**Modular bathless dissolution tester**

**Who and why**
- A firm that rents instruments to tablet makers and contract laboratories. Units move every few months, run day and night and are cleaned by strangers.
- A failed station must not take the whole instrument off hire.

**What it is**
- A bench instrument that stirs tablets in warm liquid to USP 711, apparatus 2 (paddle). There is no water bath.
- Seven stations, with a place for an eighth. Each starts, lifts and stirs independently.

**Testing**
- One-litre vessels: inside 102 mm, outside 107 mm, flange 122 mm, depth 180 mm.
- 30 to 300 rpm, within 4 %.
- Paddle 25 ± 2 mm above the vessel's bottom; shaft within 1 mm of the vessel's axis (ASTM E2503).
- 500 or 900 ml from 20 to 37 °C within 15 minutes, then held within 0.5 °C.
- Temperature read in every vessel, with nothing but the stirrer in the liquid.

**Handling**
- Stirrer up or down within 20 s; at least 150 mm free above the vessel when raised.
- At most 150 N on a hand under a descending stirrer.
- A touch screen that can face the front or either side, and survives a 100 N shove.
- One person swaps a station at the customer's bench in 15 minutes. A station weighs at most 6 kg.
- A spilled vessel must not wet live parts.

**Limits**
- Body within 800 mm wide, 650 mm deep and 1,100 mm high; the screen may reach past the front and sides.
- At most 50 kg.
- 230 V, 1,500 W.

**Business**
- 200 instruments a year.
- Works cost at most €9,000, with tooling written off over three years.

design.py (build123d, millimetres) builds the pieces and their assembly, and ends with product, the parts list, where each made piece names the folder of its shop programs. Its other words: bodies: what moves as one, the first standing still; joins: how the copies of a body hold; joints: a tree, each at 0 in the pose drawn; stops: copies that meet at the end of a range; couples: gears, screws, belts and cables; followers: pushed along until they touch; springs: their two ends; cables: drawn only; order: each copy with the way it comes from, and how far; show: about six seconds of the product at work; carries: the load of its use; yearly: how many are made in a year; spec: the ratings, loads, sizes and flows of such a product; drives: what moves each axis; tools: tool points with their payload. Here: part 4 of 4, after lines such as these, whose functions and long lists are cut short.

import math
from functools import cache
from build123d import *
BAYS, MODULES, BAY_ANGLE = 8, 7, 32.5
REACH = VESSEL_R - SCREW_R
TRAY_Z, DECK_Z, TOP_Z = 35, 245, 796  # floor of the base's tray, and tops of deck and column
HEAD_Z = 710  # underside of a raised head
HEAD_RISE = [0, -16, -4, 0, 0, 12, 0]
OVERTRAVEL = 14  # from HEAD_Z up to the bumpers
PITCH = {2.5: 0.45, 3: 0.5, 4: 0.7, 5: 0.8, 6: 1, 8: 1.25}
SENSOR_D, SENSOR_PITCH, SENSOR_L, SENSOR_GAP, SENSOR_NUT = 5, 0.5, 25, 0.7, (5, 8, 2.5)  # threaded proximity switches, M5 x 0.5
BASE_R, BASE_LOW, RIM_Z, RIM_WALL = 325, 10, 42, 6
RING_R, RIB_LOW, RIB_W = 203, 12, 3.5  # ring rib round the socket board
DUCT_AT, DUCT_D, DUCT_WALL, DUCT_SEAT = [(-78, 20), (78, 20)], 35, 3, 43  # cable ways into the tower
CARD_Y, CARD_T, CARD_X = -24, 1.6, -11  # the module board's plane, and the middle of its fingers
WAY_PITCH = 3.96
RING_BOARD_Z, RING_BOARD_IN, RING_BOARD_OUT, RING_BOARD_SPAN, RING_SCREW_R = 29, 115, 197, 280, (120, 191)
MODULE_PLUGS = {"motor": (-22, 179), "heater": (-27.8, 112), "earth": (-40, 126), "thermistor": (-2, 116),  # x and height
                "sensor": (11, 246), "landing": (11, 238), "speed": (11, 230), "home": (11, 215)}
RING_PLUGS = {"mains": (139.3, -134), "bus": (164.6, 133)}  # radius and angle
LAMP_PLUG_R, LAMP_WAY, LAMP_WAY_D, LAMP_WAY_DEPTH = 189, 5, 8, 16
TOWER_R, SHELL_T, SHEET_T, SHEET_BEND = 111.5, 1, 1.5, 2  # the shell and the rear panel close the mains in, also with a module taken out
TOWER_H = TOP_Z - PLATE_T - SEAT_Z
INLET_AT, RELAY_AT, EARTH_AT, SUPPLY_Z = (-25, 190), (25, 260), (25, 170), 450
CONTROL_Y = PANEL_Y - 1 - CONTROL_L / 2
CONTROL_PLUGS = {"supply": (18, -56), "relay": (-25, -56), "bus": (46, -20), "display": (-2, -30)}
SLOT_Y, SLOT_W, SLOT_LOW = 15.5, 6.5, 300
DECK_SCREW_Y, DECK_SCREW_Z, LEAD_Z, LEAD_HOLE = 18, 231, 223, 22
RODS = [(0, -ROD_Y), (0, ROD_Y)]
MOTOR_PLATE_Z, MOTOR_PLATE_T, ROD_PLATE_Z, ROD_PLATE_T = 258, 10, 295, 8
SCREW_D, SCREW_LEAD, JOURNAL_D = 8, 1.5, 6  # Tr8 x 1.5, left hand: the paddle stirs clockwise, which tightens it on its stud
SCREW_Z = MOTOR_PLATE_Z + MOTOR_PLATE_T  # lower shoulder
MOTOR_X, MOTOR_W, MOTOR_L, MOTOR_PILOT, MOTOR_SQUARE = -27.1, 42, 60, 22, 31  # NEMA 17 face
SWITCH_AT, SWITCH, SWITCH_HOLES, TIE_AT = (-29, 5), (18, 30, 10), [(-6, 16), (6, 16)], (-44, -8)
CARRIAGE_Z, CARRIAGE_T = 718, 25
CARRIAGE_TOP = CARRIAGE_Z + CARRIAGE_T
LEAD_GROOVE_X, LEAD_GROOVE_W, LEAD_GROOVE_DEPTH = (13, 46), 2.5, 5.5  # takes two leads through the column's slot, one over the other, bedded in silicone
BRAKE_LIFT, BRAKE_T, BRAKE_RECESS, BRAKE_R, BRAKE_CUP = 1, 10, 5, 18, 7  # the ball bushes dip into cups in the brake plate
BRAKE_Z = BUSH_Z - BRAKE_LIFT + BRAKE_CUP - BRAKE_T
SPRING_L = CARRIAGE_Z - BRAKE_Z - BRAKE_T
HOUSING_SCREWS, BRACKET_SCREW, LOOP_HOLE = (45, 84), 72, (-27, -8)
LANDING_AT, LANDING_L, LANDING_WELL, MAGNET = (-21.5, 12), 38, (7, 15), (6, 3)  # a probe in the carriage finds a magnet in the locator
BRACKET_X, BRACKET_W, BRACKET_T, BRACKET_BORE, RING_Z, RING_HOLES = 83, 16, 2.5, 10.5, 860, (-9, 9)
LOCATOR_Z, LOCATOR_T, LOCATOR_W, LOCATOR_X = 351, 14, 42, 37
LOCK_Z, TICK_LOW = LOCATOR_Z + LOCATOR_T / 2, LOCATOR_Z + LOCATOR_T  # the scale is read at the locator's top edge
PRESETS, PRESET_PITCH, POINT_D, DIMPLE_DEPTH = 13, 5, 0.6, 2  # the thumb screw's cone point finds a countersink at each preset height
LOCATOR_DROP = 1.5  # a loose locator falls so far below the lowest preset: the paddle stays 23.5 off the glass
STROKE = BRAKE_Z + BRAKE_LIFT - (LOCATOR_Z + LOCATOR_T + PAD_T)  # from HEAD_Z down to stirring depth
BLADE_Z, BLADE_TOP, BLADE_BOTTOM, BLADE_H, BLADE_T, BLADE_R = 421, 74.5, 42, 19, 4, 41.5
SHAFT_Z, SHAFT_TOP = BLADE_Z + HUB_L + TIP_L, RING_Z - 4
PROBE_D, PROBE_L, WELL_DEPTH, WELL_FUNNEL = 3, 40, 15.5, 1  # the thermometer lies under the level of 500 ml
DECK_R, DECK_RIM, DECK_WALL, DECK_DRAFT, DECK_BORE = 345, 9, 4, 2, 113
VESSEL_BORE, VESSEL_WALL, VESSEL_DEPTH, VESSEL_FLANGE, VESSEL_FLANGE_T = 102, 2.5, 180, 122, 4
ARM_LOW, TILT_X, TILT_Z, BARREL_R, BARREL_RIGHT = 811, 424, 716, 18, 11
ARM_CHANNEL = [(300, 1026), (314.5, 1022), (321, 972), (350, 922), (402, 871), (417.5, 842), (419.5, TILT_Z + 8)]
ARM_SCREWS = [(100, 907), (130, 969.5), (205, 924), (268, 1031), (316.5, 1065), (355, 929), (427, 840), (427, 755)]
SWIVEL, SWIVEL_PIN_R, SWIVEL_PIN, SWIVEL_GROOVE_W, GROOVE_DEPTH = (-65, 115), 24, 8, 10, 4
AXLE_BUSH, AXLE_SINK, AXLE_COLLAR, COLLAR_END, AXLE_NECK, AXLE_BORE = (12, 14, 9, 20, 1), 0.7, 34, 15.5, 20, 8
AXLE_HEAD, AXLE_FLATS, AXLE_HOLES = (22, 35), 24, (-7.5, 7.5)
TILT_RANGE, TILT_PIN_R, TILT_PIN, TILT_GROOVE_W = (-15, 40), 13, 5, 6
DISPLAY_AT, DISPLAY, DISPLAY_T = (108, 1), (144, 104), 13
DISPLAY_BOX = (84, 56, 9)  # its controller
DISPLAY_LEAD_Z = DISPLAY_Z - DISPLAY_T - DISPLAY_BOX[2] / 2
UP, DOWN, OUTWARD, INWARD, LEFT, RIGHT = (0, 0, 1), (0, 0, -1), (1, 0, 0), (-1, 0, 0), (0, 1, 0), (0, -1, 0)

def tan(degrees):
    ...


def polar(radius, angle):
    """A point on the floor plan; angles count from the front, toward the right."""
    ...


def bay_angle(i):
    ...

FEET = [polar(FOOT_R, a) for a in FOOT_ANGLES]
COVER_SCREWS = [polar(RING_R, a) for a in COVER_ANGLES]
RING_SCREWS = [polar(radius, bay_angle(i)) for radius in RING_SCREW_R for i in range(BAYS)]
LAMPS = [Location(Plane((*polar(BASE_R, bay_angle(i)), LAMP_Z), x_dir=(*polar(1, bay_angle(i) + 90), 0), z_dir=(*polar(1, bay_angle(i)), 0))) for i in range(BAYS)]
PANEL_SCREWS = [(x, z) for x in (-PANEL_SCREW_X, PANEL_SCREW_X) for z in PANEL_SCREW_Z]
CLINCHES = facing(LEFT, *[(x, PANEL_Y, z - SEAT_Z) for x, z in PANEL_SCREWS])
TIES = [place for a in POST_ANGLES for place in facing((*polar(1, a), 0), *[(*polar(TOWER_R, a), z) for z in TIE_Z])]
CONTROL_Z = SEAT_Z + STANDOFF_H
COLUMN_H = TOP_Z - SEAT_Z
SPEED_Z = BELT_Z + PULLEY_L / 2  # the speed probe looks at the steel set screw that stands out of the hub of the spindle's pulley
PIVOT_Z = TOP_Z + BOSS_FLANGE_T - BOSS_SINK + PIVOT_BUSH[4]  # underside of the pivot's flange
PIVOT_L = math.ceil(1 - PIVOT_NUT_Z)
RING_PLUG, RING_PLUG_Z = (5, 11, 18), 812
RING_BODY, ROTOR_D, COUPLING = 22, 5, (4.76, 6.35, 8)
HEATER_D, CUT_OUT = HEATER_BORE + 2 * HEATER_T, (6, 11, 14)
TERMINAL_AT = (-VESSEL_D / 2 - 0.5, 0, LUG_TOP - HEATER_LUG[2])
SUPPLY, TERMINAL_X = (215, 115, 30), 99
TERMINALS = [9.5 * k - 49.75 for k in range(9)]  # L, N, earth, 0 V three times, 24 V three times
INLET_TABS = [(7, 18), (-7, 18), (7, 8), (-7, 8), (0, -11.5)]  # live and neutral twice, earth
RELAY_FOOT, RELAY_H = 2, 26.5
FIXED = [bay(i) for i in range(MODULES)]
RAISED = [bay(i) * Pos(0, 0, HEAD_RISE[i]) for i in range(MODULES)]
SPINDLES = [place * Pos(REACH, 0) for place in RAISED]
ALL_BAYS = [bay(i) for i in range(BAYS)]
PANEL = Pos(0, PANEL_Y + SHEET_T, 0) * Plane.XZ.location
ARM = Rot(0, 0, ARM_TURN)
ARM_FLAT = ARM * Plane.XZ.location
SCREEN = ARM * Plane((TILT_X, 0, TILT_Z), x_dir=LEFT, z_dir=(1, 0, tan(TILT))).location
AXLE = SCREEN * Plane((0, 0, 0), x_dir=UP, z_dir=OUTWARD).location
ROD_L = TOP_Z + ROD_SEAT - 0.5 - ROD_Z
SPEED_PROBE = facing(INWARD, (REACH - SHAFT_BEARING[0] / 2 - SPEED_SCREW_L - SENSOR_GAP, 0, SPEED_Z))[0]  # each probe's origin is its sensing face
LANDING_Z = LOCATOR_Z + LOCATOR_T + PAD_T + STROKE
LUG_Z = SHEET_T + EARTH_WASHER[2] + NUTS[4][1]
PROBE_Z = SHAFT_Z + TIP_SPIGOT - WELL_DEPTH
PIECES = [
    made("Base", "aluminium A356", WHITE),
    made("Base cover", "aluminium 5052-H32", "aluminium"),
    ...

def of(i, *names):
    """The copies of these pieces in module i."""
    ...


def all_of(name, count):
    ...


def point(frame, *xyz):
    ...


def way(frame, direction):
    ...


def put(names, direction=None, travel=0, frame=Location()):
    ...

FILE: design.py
def cable(d, finish, *runs):
    """Each run is a body and the corners of the cable's way on it; between two runs the cable hangs free."""
    through = []
    for body, *corners in runs:
        corners = [Vector(corner) for corner in corners]
        legs = [b - a for a, b in zip(corners, corners[1:])]
        stations = [(corners[0], legs[0])]
        for corner, before, after in zip(corners[1:], legs, legs[1:]):
            length = min(3.5 * d * tan(before.get_angle(after) / 2), before.length / (1.05 if corner is corners[1] else 2.05), after.length / (1.05 if corner is corners[-2] else 2.05))
            stations += [(corner - before.normalized() * length, before), (corner + after.normalized() * length, after)]
        through += [[body, [round(v, 2) for v in at], [round(v, 3) for v in to.normalized()]] for at, to in stations + [(corners[-1], legs[-1])]]
    cables.append({"d": d, "finish": f"{finish} plastic", "through": through})


def along(frame, *corners):
    return [point(frame, *corner) for corner in corners]


bodies, joins, joints, stops, couples, followers, springs, drives, tools, cables, order = {"frame": []}, [], [], [], [], [], [], [], [], [], []
# Going up, its driver limits the force to the peak given here.
# A stall sends the head back up; only the first half turn off the bumpers gets more current.
# The landing probe finds the locator 5 early, and the screw slows to the method's speed. Full torque comes once the head has landed and the speed probe sees the paddle turn.
# Set screws and the two shaft nuts go in with thread locker; the nuts set the friction of the arm (3 N m) and of the screen (1.3 N m).
LIFT_SPEED, STIR_RPM = 30, 300
UNLOCKED, UNSCREWED = 360 * DIMPLE_DEPTH / PITCH[5], 11 * 360  # above the presets the thumb screw clamps on the face of the scale


def add_module(i):
    """One motor turns the lead screw. While the nut is braked the carriage moves; once it has landed, the nut turns with the screw and stirs."""
    n, fixed, raised = i + 1, FIXED[i], RAISED[i]
    one = lambda name, k=0: of(i, name)[k]
    low, high = -STROKE - HEAD_RISE[i], OVERTRAVEL - HEAD_RISE[i]
    bodies.update({
        f"rotor {n}": of(i, "Motor shaft", "Motor pulley", "Motor set screw"),
        f"screw {n}": of(i, "Lead screw", "Drive pulley", "Drive set screw", "Screw bearing inner", "Screw clip"),
        f"carriage {n}": of(i, "Carriage", "Ball bush", "Nut bearing outer", "Sprag bearing outer", "Stir belt", "Quill", "Spindle bearing outer", "Ring bracket", "Bracket screw", "Slip ring",
                            "Slip ring screw", "Head housing", "Housing screw", "Cone", "Cone screw", "Brake spring", "Target screw", "Target nut", "Loop sleeve",
                            "Quill set screw", "Landing probe", "Landing nut", "Speed probe", "Speed nut", "Ring plug"),
        f"nut {n}": of(i, "Clutch nut", "Nut bearing inner", "Sprag bearing inner", "Nut circlip", "Nut pulley", "Nut set screw"),
        f"brake {n}": of(i, "Brake plate"),
        f"spindle {n}": of(i, "Spindle", "Spindle bearing inner", "Spindle circlip", "Spindle pulley", "Spindle set screw", "Collar set screw", "Sensor shaft", "Shaft tip", "Thermometer", "Paddle seal",
                           "Paddle hub", "Paddle blade", "Coupling", "Slip ring rotor"),
        f"locator {n}": of(i, "Locator", "Locator bush", "Magnet", "Brake pad"),
        f"lock {n}": of(i, "Thumb screw"),
    })
    for name, kind, on, moves, at, more in [
        ("lift", "slide", "frame", "carriage", (0, 0, CARRIAGE_Z), {"range": [low, high]}),
        ("stir", "hinge", f"carriage {n}", "spindle", (REACH, 0, HEAD_Z), {}),
        ("nut", "hinge", f"carriage {n}", "nut", (0, 0, CARRIAGE_Z), {}),
        ("brake", "slide", f"carriage {n}", "brake", (0, 0, BRAKE_Z), {"range": [0, BRAKE_LIFT]}),
        ("screw", "hinge", "frame", "screw", (0, 0, SCREW_Z), {}),
        ("rotor", "hinge", "frame", "rotor", (MOTOR_X, 0, MOTOR_PLATE_Z), {}),
        ("locator", "slide", "frame", "locator", (0, 0, LOCATOR_Z), {"range": [-LOCATOR_DROP, -low], "holds_by": [one("Thumb screw"), one("Column")], "after": {f"lock {n}": UNLOCKED}}),
        ("lock", "screw", f"locator {n}", "lock", (LOCATOR_X, 0, LOCK_Z), {"axis": way(fixed, OUTWARD), "pitch": PITCH[5], "range": [0, UNSCREWED], "comes_out": True}),
    ]:
        joints.append({"name": f"{name} {n}", "type": kind, "on": on, "moves": f"{moves} {n}", "at": point(fixed, *at), "axis": UP, **more})
    stops.extend([
        {"joint": f"lift {n}", "at": high, "between": [one("Carriage"), one("Bumper")]},
        {"joint": f"lift {n}", "at": low, "between": [one("Brake plate"), one("Brake pad")]},
        {"joint": f"locator {n}", "at": -LOCATOR_DROP, "between": [one("Locator bush"), one("Rod plate")]},
        {"joint": f"locator {n}", "at": -low, "between": [one("Brake pad"), one("Brake plate")]},
        {"joint": f"lock {n}", "at": 0, "between": [one("Thumb screw"), one("Column")]},
        {"joint": f"brake {n}", "at": 0, "between": [one("Brake plate"), one("Clutch nut")]},
        {"joint": f"brake {n}", "at": BRAKE_LIFT, "between": [one("Brake plate"), one("Ball bush")]},
    ])
    couples.extend([
        {"follows": f"screw {n}", "drive": f"lift {n}", "ratio": 360 / SCREW_LEAD, "left": True, "between": [one("Lead screw"), one("Clutch nut")]},
        {"follows": f"rotor {n}", "drive": f"screw {n}", "between": [one("Motor pulley"), one("Drive pulley")], "belt": one("Motor belt")},
        {"follows": f"nut {n}", "drive": f"stir {n}", "between": [one("Nut pulley"), one("Spindle pulley")], "belt": one("Stir belt")},
    ])
    followers.append({"joint": f"brake {n}", "between": [one("Brake plate"), one("Brake pad")], "toward": -1})
    springs.extend({"copy": copy, "from": [f"brake {n}", point(raised, x, y, CARRIAGE_Z - SPRING_L)], "to": [f"carriage {n}", point(raised, x, y, CARRIAGE_Z)]} for copy, (x, y) in zip(of(i, "Brake spring"), RODS))
    motor = of(i, "Motor", "Motor shaft")
    drives.extend([
        {"joint": f"lift {n}", "by": motor, "rated": 50, "peak": 150, "speed": LIFT_SPEED, "with": f"stir {n}"},
        {"joint": f"stir {n}", "by": motor, "rated": 0.1, "peak": 0.16, "speed": STIR_RPM * 6, "with": f"lift {n}"},
    ])
    tools.append({"on": one("Paddle hub"), "at": point(raised, REACH, 0, BLADE_Z), "payload_kg": 0.2})

    for name, host, how in [
        ("Ball bush", "Carriage", "press"), ("Nut bearing outer", "Carriage", "press"), ("Sprag bearing outer", "Carriage", "press"), ("Locator bush", "Locator", "press"),
        ("Nut bearing inner", "Clutch nut", "press"), ("Sprag bearing inner", "Clutch nut", "press"), ("Spindle bearing outer", "Quill", "press"), ("Spindle bearing inner", "Spindle", "press"),
        ("Screw bearing inner", "Lead screw", "press"),  # the journals are sold as k5, and are drawn at 6
        ("Screw bearing outer", "Motor plate", "press"), ("Screw bush", "Column cap", "press"), ("Screw clip", "Lead screw", "snap"), ("Magnet", "Locator", "glue"), ("Ring plug", "Ring bracket", "glue"),
        ("Rivet nut", "Column", "crimp"), ("Nut circlip", "Clutch nut", "snap"), ("Spindle circlip", "Spindle", "snap"), ("Brake pad", "Locator", "glue"),
        ("Shaft tip", "Sensor shaft", "weld"), ("Paddle blade", "Paddle hub", "weld"),
        ("Thermometer", "Shaft tip", "glue"),  # with heat-conducting silicone, after welding and passivating
        ("Coupling", "Sensor shaft", "press"), ("Slip ring rotor", "Coupling", "press"), ("Loop sleeve", "Carriage", "press"), ("Lead bush", "Deck", "press"),
        ("Centring ring", "Deck", "rests"), ("Vessel", "Centring ring", "rests"),
    ]:
        joins.extend([copy, one(host), how] for copy in of(i, name))
    joins.extend([bumper, rod, "press"] for bumper, rod in zip(of(i, "Bumper"), of(i, "Guide rod")))

    def step(direction, travel, *names):
        return put([copy for name in names for copy in ([f"{name} {n}"] if name[0] == "@" else of(i, name))], direction, travel, fixed)

    def bearing(name, k, direction, travel):
        return put([one(f"{name} bearing outer", k), one(f"{name} bearing inner", k)], direction, travel)

    def sideways(name, *moves):
        return {"put": of(i, name), "path": [way(fixed, move) for move in moves]}

    def group(name, first, *steps):
        order.append({"group": f"{name} {n}", "steps": [put(of(i, *first)), *steps]})

    group("target", ["Target screw"], step(DOWN, 25, "Target nut"))
    group("clutch carriage", ["Carriage"], step(DOWN, 50, "Ball bush", "Loop sleeve"), step(UP, 60, "@target"), step(DOWN, 50, "Landing probe"), step(DOWN, 40, "Landing nut"),
          bearing("Nut", 0, DOWN, 40), bearing("Sprag", 0, UP, 30), step(UP, 60, "Quill"),
          bearing("Spindle", 0, DOWN, 30), bearing("Spindle", 1, UP, 30), step(DOWN, 50, "Brake spring"), step(DOWN, 30, "Brake plate"), step(DOWN, 110, "Clutch nut"), step(UP, 50, "Nut circlip"),
          step(DOWN, 110, "Spindle"), step(UP, 30, "Spindle circlip"), step(UP, 40, "Nut pulley", "Spindle pulley"), step(LEFT, 50, "Nut set screw"), step(RIGHT, 50, "Spindle set screw"),
          {"put": of(i, "Stir belt"), "in_place": "wound"}, step(OUTWARD, 20, "Quill set screw"))
    group("motor", ["Motor", "Motor shaft"], step(UP, 30, "Motor pulley"), step(LEFT, 30, "Motor set screw"))
    group("lead screw", ["Lead screw"], bearing("Screw", 0, DOWN, 20), step(INWARD, 20, "Screw clip"))
    group("depth locator", ["Locator"], step(DOWN, 30, "Locator bush"), step(UP, 20, "Magnet", "Brake pad"))
    group("drive", ["Motor plate"], step(DOWN, 40, "@motor"), step(UP, 30, "Motor screw"), step(UP, 30, "@lead screw"), step(UP, ROD_L, "Retainer screw"), step(UP, ROD_L, "Drive pulley"),
          step(RIGHT, 50, "Drive set screw"), {"put": of(i, "Motor belt"), "in_place": "wound"}, step(UP, ROD_L, "Guide rod"), step(UP, ROD_L, "Rod plate"), step(UP, ROD_L, "@depth locator"),
          step(UP, 150, "@clutch carriage"), step(UP, 140, "Bumper"))
    group("cap", ["Column cap"], step(DOWN, 20, "Screw bush", "Cable eye"), step(DOWN, 20, "Home switch"), step(DOWN, 20, "Switch screw"))
    group("shaft", ["Sensor shaft"], step(DOWN, 20, "Shaft tip"), step(UP, SHAFT_TOP - PROBE_Z + 10, "Thermometer"), step(UP, 20, "Coupling"), step(UP, 20, "Slip ring", "Slip ring rotor"),
          {"put": of(i, "Paddle seal"), "in_place": "threaded"})  # the O-ring is rolled over the stud
    group("paddle", ["Paddle hub"], step(DOWN, 30, "Paddle blade"))
    group("module", ["Column"], step(OUTWARD, 20, "Rivet nut"), step(UP, COLUMN_H + 30, "@drive"), step(OUTWARD, 120, "Face screw", "Rib screw"), step(DOWN, 250, "Module board"), step(RIGHT, 40, "Board screw"),
          step(UP, 60, "@cap"), step(UP, 30, "Cap screw"), step(OUTWARD, 40, "Thumb screw"), step(UP, 150, "Ring bracket"), step(UP, 150, "Bracket screw"),
          sideways("Speed probe", (-15, 0, 0), (0, 0, 150)), sideways("Speed nut", (-18, 0, 0), (0, 0, 150)), sideways("Ring plug", (-10, 0, 0), (0, 0, 100)),
          sideways("Head housing", (0, 0, -110), (150, 0, 0)), step(DOWN, 30, "Housing screw"), step(UP, 430, "@shaft"), sideways("Collar set screw", (-12, 0, 0), (0, 80, 0)),
          step(UP, 40, "Slip ring screw"), step(UP, 170, "Cone"), step(DOWN, 90, "Cone screw"),
          step(OUTWARD, 150, "Deck"), step(OUTWARD, 180, "Deck screw", "Lead bush"), step(DOWN, 220, "Heater", "Heater strap", "Heater cut-out", "Heater terminal"),
          step(DOWN, 220, "Heater screw"), step(DOWN, 220, "Jacket"), step(DOWN, 220, "Jacket screw"))


for module in range(MODULES):
    add_module(module)

# ---- Base unit, arm and screen
bodies["arm"] = ["Pivot-1", "Swivel pin-1", *all_of("Pivot spring", 2), "Pivot nut-1", "Arm right-1", "Arm left-1", *all_of("Arm screw", len(ARM_SCREWS)), *all_of("Tongue screw", 4), "Axle bush-1", "Axle spring-1"]
bodies["screen"] = ["Axle-1", "Tilt pin-1", "Axle nut-1", "Axle liner-1", "Screen bar-1", "Screen front-1", "Screen rear-1", "Display-1", "Nameplate-1",
                    *all_of("Shell screw", 4), *all_of("Axle screw", 2), *all_of("Bar screw", 4)]
joints += [
    {"name": "swivel", "type": "hinge", "on": "frame", "moves": "arm", "at": [0, 0, PIVOT_Z], "axis": UP, "range": SWIVEL, "holds_by": ["Pivot spring-1", "Pivot shim-1"]},
    {"name": "tilt", "type": "hinge", "on": "arm", "moves": "screen", "at": point(SCREEN, 0, 0, 0), "axis": way(ARM_FLAT, UP), "range": TILT_RANGE, "holds_by": ["Axle spring-1", "Axle nut-1"]},
]
stops += [{"joint": "swivel", "at": end, "between": ["Swivel pin-1", "Pivot housing-1"]} for end in SWIVEL]
stops += [{"joint": "tilt", "at": end, "between": ["Tilt pin-1", "Arm right-1"]} for end in TILT_RANGE]
joins += [[copy, "Base-1", "glue"] for copy in [*all_of("Mirror", 2), *all_of("Indicator", BAYS)]]
joins += [[copy, "Base-1", "snap"] for copy in all_of("Grommet", 2)]
joins += [[copy, "Tower shell-1", "press"] for copy in all_of("Clinch nut", len(CLINCHES))]
joins += [[copy, "Base-1", "press"] for copy in all_of("Dowel", 2 * BAYS) + all_of("Socket seal", BAYS)]
joins += [[f"Lamp-{k + 1}", f"Indicator-{k + 1}", "glue"] for k in range(BAYS)]
joins += [[copy, "Socket board-1", "solder"] for copy in all_of("Bay socket", BAYS)]

# The plastic bushes are sold oversize for an H7 seat, and are drawn as pressed in
joins += [["Pivot bush-1", "Pivot housing-1", "press"], ["Pivot bush-2", "Pivot housing-1", "press"], ["Swivel pin-1", "Pivot-1", "press"], ["Axle bush-1", "Arm right-1", "press"],
          ["Tilt pin-1", "Axle-1", "press"], ["Axle liner-1", "Axle-1", "press"], ["Display-1", "Screen front-1", "glue"], ["Nameplate-1", "Screen front-1", "glue"]]
SPARE = range(MODULES, BAYS)
order += [
    *[{"group": f"lamp {k + 1}", "steps": [put(f"Indicator-{k + 1}"), put(f"Lamp-{k + 1}", DOWN, 20, LAMPS[k])]} for k in range(BAYS)],
    *[{"group": f"blank {i + 1}", "steps": [put(f"Blank column-{i - MODULES + 1}"), put(of(i, "Column cap"), UP, 20), put(of(i, "Cap screw"), UP, 30)]} for i in SPARE],
    {"group": "sockets", "steps": [put("Socket board-1"), put(all_of("Bay socket", BAYS), UP, 20)]},
    {"group": "panel", "steps": [
        put("Rear panel-1"), put(["Power supply-1", "Heater relay-1"], RIGHT, 40), put("Mains inlet-1", LEFT, 50),
        put([*all_of("Supply screw", 4), *all_of("Relay screw", 2), *all_of("Inlet screw", 2), "Earth screw-1"], LEFT, 20),
        put("Earth washer-1", RIGHT, 60), put([*all_of("Inlet nut", 2), *all_of("Relay nut", 2), "Earth nut-1"], RIGHT, 60), put("Earth lug-1", RIGHT, 60), put("Earth nut-2", RIGHT, 60)]},
    {"group": "shell", "steps": [put("Tower shell-1"), put(all_of("Clinch nut", len(CLINCHES)), RIGHT, 10)]},
    {"group": "pinned pivot", "steps": [put("Pivot-1"), put("Swivel pin-1", UP, 40)]},
    {"group": "tower top", "steps": [
        put("Tower plate-1"), put("Pivot housing-1", UP, 70), put(all_of("Boss screw", 3), UP, 30), put("Pivot bush-1", UP, 30), put("Pivot bush-2", DOWN, 30),
        put("@pinned pivot", UP, 90), put("Pivot shim-1", DOWN, 20), put("Pivot spring-1", DOWN, 20), put("Pivot spring-2", DOWN, 20), put("Pivot nut-1", DOWN, 20)]},
    {"group": "pinned axle", "steps": [put("Axle-1"), put("Tilt pin-1", DOWN, 30, AXLE), put("Axle liner-1", DOWN, 50, AXLE), put("Screen bar-1", DOWN, 20, SCREEN), put(all_of("Axle screw", 2), DOWN, 20, SCREEN)]},
    {"group": "touch screen", "steps": [
        put("Screen front-1"), put("Nameplate-1", UP, 10, SCREEN), put("Display-1", DOWN, 40, SCREEN), put("@pinned axle", DOWN, 50, SCREEN), put("Screen rear-1", DOWN, 40, SCREEN),
        put([*all_of("Shell screw", 4), *all_of("Bar screw", 4)], DOWN, 50, SCREEN)]},
    {"group": "screen arm", "steps": [
        put("Arm right-1"), put("Axle bush-1", UP, 20, AXLE), put("@touch screen", UP, 30, AXLE), put("Axle spring-1", DOWN, 20, AXLE), put("Axle nut-1", DOWN, 20, AXLE),
        put("Arm left-1", UP, 30, ARM_FLAT), put(all_of("Arm screw", len(ARM_SCREWS)), UP, 30, ARM_FLAT)]},
    put("Base-1"),
    put(all_of("Foot", len(FEET)), DOWN, 40),
    put([*all_of("Dowel", 2 * BAYS), *all_of("Mirror", 2), *all_of("Standoff", 4), *all_of("Tower post", 3)], UP, 30),
    put(all_of("Grommet", 2), UP, 10),
    put(all_of("Post screw", 3), DOWN, 50),
    *[put(f"@lamp {k + 1}", UP, 30, LAMPS[k]) for k in range(BAYS)],
    put("@sockets", DOWN, 60),
    put(all_of("Socket board screw", len(RING_SCREWS)), DOWN, 40),
    put(all_of("Socket seal", BAYS), UP, 20),
    put("@shell", UP, TOWER_H + 10),
    *[put(f"Tie screw-{k + 1}", UP, 20, place) for k, place in enumerate(TIES)],
    {"put": ["Controller board-1"], "path": [[0, 0, 10], [0, 150, 0]]},
    put(all_of("Controller screw", 4), UP, TOWER_H),
    put("@tower top", UP, 80),
    put(all_of("Plate screw", 3), UP, 60),
    put("Base cover-1", DOWN, 20),
    put(all_of("Cover screw", len(COVER_SCREWS)), DOWN, 30),
    *[{"put": [f"@{'module' if i < MODULES else 'blank'} {i + 1}"], "path": [[0, 0, 20], way(ALL_BAYS[i], (300, 0, 0))]} for i in range(BAYS)],
    put(all_of("Bay screw", BAYS), UP, 160),
    put("@screen arm", UP, 320),
    put(["Tongue screw-1", "Tongue screw-2"], UP, 20, ARM_FLAT),
    put(["Tongue screw-3", "Tongue screw-4"], DOWN, 20, ARM_FLAT),
    {"put": ["@panel"], "path": [[0, 70, 0], [0, 0, TOP_Z]]},  # last, when the display's lead is plugged in
    put(all_of("Panel screw", len(PANEL_SCREWS)), LEFT, 150),
    *[{"put": of(i, name), "path": [[0, 0, rise], way(FIXED[i], (200, 0, 0))]} for name, rise in (("Centring ring", 20), ("Vessel", VESSEL_DEPTH + 2)) for i in range(MODULES)],
    *[{"put": [f"@paddle {i + 1}"], "path": [[0, 0, -20], way(FIXED[i], (150, 0, 0))]} for i in range(MODULES)],
]

# Supply rails
#   230 V, 8 A: inlet with fuses and two-pole switch > power supply, and > heater relay > socket board > card edge > each module's fuses in both poles > a solid-state relay for each zone > heater with its cut-out
#   24 V, 8.8 A: power supply > controller board > socket board > card edge > each module's 2.5 A fuse > its bridge, its 5 V and 3.3 V regulators and, behind 0.1 A, its three switches
#     a motor is rated 1.8 A and limited to 2 A; lifting or stirring, a module draws about 0.4 A from the rail, and 1 A at most
#     on the controller board, the display has a fuse of 0.5 A, and the relay's coil one of 0.2 A
#   earth: inlet > stud on the rear panel > power supply and socket board > base, and > two long ways of each card edge > motor plate, column and the heater's sleeve
# Each module's board drives its motor (three phases, Hall sensors and encoder in one cable) and reads its thermometer (through the slip ring), two heater thermistors,
# home switch, landing probe and speed probe. It heats only while its head is down.
# The bus cable joins its two six-way plugs pin to pin. A module in reset has its bridge and its bus driver pulled off.
# The controller talks to the modules on RS-485, feeds the display, and drops the heater relay on a fault. The mains switch stops everything; there is no stop button.
BOARD_FACE = CARD_Y + CARD_T / 2
LOOP_Z = CARRIAGE_Z - STROKE / 2 - 10  # above this the fixed leg of the leads' loop always hangs straight
LEAD_TOP, PLUG_X = CARRIAGE_TOP + 10, BRACKET_X - RING_PLUG[0] / 2
LOWER_LEAD, UPPER_LEAD = (CARRIAGE_TOP - LEAD_GROOVE_DEPTH + k * LEAD_GROOVE_W for k in (0.5, 1.5))


def to_plug(name, y):
    x, z = MODULE_PLUGS[name]
    return (x, y, z), (x, BOARD_FACE, z)


def on_web(*corners):
    return [(x, -SLOT_Y, z) for x, z in corners]


for i in range(MODULES):
    fixed, raised = FIXED[i], RAISED[i]
    cable(4, "black", ("frame", *along(fixed, (MODULE_PLUGS["motor"][0], 0, MOTOR_PLATE_Z - MOTOR_L), *to_plug("motor", 0))))
    for name, d, colour, y, z, x in (("heater", 4, "white", 1.6, LEAD_Z - 1, 3), ("thermistor", 2.4, "white", -2, LEAD_Z - 1, 8), ("earth", 2.2, "green", -0.5, LEAD_Z + 2.2, -2)):
        cable(d, colour, ("frame", *along(fixed, (REACH + TERMINAL_AT[0] - CUT_OUT[0], y, z), (x, y, z), (x, 12, MODULE_PLUGS[name][1]), *to_plug(name, 12))))
    cable(3, "grey", ("frame", *along(fixed, (SWITCH_AT[0], 26, TOP_Z - 5), (SWITCH_AT[0], 33, TOP_Z - 5), (-32, 25, TOP_Z - 60), (-32, 25, MODULE_PLUGS["home"][1]), *to_plug("home", 25))))
    for name, beside, top, ends in (  # three leads hang side by side in one loop
        ("sensor", 2.5, LEAD_TOP, [*on_web((-10, LEAD_TOP), (4, LEAD_TOP), (19, LOWER_LEAD), (39, LOWER_LEAD), (56, LEAD_TOP)), (PLUG_X, -7, LEAD_TOP), (PLUG_X, -7, SPEED_Z + 10), (PLUG_X, 0, RING_PLUG_Z - 8), (PLUG_X, 0, RING_PLUG_Z)]),
        ("landing", 0, LEAD_TOP, [(*LANDING_AT, LEAD_TOP), (*LANDING_AT, LANDING_Z + LANDING_L)]),
        ("speed", -2.5, LEAD_TOP + 3, [*on_web((-10, LEAD_TOP + 3), (5, LEAD_TOP + 3), (20.5, UPPER_LEAD), (36, UPPER_LEAD), (50, LEAD_TOP + 3)), (56, 0, LEAD_TOP + 3), (56, 0, SPEED_Z), point(SPEED_PROBE, 0, 0, SENSOR_L)]),
    ):
        rising, eye, hole = -39 + beside, TIE_AT[0] + beside, (LOOP_HOLE[0] + beside, LOOP_HOLE[1])
        cable(2.4, "black",
              ("frame", *along(fixed, *to_plug(name, 29)[::-1], (rising, 29, MODULE_PLUGS[name][1]), (rising, 29, TOP_Z - 30), (eye, 14, TOP_Z - 6), (eye, -22, TOP_Z - 6), (eye, -22, LOOP_Z))),
              (f"carriage {i + 1}", *along(raised, (*hole, CARRIAGE_Z - 5), (*hole, top), *ends)))
    cable(2.4, "black", (f"carriage {i + 1}", *along(raised, (PLUG_X, 0, RING_PLUG_Z + RING_PLUG[2]), (PLUG_X, 0, RING_Z + RING_BODY + 11), (REACH, 0, RING_Z + RING_BODY + 11), (REACH, 0, RING_Z + RING_BODY))))
    cable(2, "red", (f"spindle {i + 1}", *along(SPINDLES[i], (0, 0, PROBE_Z + PROBE_L), (0, 0, SHAFT_TOP - COUPLING[2]))))
for i in range(BAYS):
    for side, colour in ((-1, "black"), (1, "red")):
        stations = ((RING_R + 30, RIB_LOW + 3), (LAMP_PLUG_R, RIB_LOW + 3), (LAMP_PLUG_R, RING_BOARD_Z - CARD_T))  # to a plug under the socket board
        way_in = [(*polar(radius, bay_angle(i) + LAMP_WAY + math.degrees(side / radius)), z) for radius, z in stations]
        cable(1.2, colour, ("frame", *along(LAMPS[i], (side, 0, -RIM_WALL - 5), (side, 0, -40)), *way_in))


def over_panel(start, height, end):
    """From one terminal on the rear panel to another, at this height above it."""
    return along(PANEL, start, (*start[:2], height), (*end[:2], height), end)


def inlet_tab(k):
    return INLET_AT[0] - INLET_TABS[k][0], INLET_AT[1] + INLET_TABS[k][1], 32


def relay_tab(x, y):
    return RELAY_AT[0] + x, RELAY_AT[1] + y, SHEET_T + RELAY_H + 8


def supply_terminal(k):
    return TERMINALS[k], SUPPLY_Z - TERMINAL_X, SHEET_T + SUPPLY[2] - 10


def to_controller(name, height, beside=0):
    x, y = CONTROL_PLUGS[name]
    return (x + beside, CONTROL_Y + y, height), (x + beside, CONTROL_Y + y, CONTROL_Z + CARD_T)


def to_mains_plug(k):
    """Down the left duct and round the hub rib to the socket board."""
    (x, y), (radius, angle), z = DUCT_AT[0], RING_PLUGS["mains"], RING_BOARD_Z + 3.5
    x, y, radius = x + 4 * (k - 1), y + 4 * (k - 1), radius - 2 * WAY_PITCH * (k - 1)
    return (x, y, 130), (x, y, z), (*polar(radius - 42, -152 - 3 * k), z), (*polar(radius, -152 - 3 * k), z), (*polar(radius, angle), z)


LUG_END = (EARTH_AT[0], EARTH_AT[1] + 15.5, LUG_Z + 2)
for k, colour in enumerate(("brown", "blue")):
    side = 16 * k - 8
    cable(2.6, colour, ("frame", *over_panel(inlet_tab(k), 50, supply_terminal(k))))
    cable(2.6, colour, ("frame", *over_panel(inlet_tab(k + 2), 60 - 4 * k, relay_tab(side, -11))))
    cable(2.6, colour, ("frame", *along(PANEL, relay_tab(side, 0), (*relay_tab(side, 0)[:2], 68 + 4 * k)), *to_mains_plug(k)))
    cable(2.6, ("black", "red")[k], ("frame", *along(PANEL, supply_terminal(5 + k), (*supply_terminal(5 + k)[:2], 100)), *to_controller("supply", 200, WAY_PITCH * (0.5 - k))))
cable(2.6, "green", ("frame", *along(PANEL, inlet_tab(4), (*inlet_tab(4)[:2], 44), (LUG_END[0] - 6, 212, 44), (LUG_END[0] - 1, 212, LUG_END[2]), (LUG_END[0] - 1, *LUG_END[1:]))))
cable(2.6, "green", ("frame", *along(PANEL, LUG_END, (LUG_END[0], 200, LUG_END[2] + 1), (0, 225, 11), (supply_terminal(2)[0], 290, 46), (*supply_terminal(2)[:2], 46), supply_terminal(2))))
cable(2.6, "green", ("frame", *along(PANEL, (LUG_END[0] + 1, *LUG_END[1:]), (LUG_END[0] + 4, 204, LUG_END[2] + 1), (LUG_END[0] + 12, 204, 52)), *to_mains_plug(2)))
cable(3, "grey", ("frame", *along(PANEL, relay_tab(-8, 11), (*relay_tab(-8, 11)[:2], 90)), *to_controller("relay", 200)))
cable(5, "grey", ("frame", *to_controller("bus", 80)[::-1], (*DUCT_AT[1], 80), (*DUCT_AT[1], RING_BOARD_Z + 4), (*polar(80, 152), RING_BOARD_Z + 4), (*polar(RING_PLUGS["bus"][0], 150), RING_BOARD_Z + 4),
                  (*polar(*RING_PLUGS["bus"]), RING_BOARD_Z + 4)))
cable(2.4, "black",
      ("frame", *to_controller("display", 400)[::-1], (0, 0, 560), (0, 0, 660)),
      ("arm", *along(ARM, (0, 0, PIVOT_Z - PIVOT_L), (0, 0, 933), (60, 0, 933), (200, 0, 958), (275, 0, 1020), *[(x, 0, z) for x, z in ARM_CHANNEL[:-2]], (ARM_CHANNEL[-2][0], -2, ARM_CHANNEL[-2][1]),
                     (TILT_X - 5.4, -3.7, TILT_Z + 14), (TILT_X - 1, -12, TILT_Z + 3), (TILT_X, 2, TILT_Z), (TILT_X, 8, TILT_Z))),
      ("screen", *along(SCREEN, (COLLAR_END, 0, 0), (AXLE_HEAD[1] - 8, 0, 0), (AXLE_HEAD[1], 0, DISPLAY_LEAD_Z), (DISPLAY_AT[0] - DISPLAY_BOX[0] / 2, 0, DISPLAY_LEAD_Z))))

EACH = range(1, MODULES + 1)
product = {
    "name": "Modular bathless dissolution tester",
    "yearly": 200,
    "pieces": {name: piece for entry in PIECES for name, piece in entry.items()},
    "bodies": bodies,
    "joins": joins,
    "joints": joints,
    "stops": stops,
    "couples": couples,
    "followers": followers,
    "springs": springs,
    "drives": drives,
    "tools": tools,
    "cables": cables,
    "carries": [{"on": all_of("Vessel", MODULES), "newtons": 10 * MODULES}],  # a litre of medium in each
    "order": order,
    "show": [
        {"move": {f"lift {n}": -STROKE - HEAD_RISE[n - 1] for n in EACH}, "seconds": 1.6},
        {"move": {**{f"stir {n}": -1080 for n in EACH}, "swivel": 30, "tilt": 15}, "seconds": 1.4, "steady": True},
        {"move": {**{f"stir {n}": -2160 for n in EACH}, "swivel": 0, "tilt": 0}, "seconds": 1.4, "steady": True},
        {"move": {f"lift {n}": 0 for n in EACH}, "seconds": 1.6},
    ],
    "spec": {
        "grams": 45000,
        "size": [2 * DECK_R, None, 1080],
        "volts": 230,
        "watts": 1500,
        "hot": {f"Heater-{n}": 115 for n in EACH},
    },
}
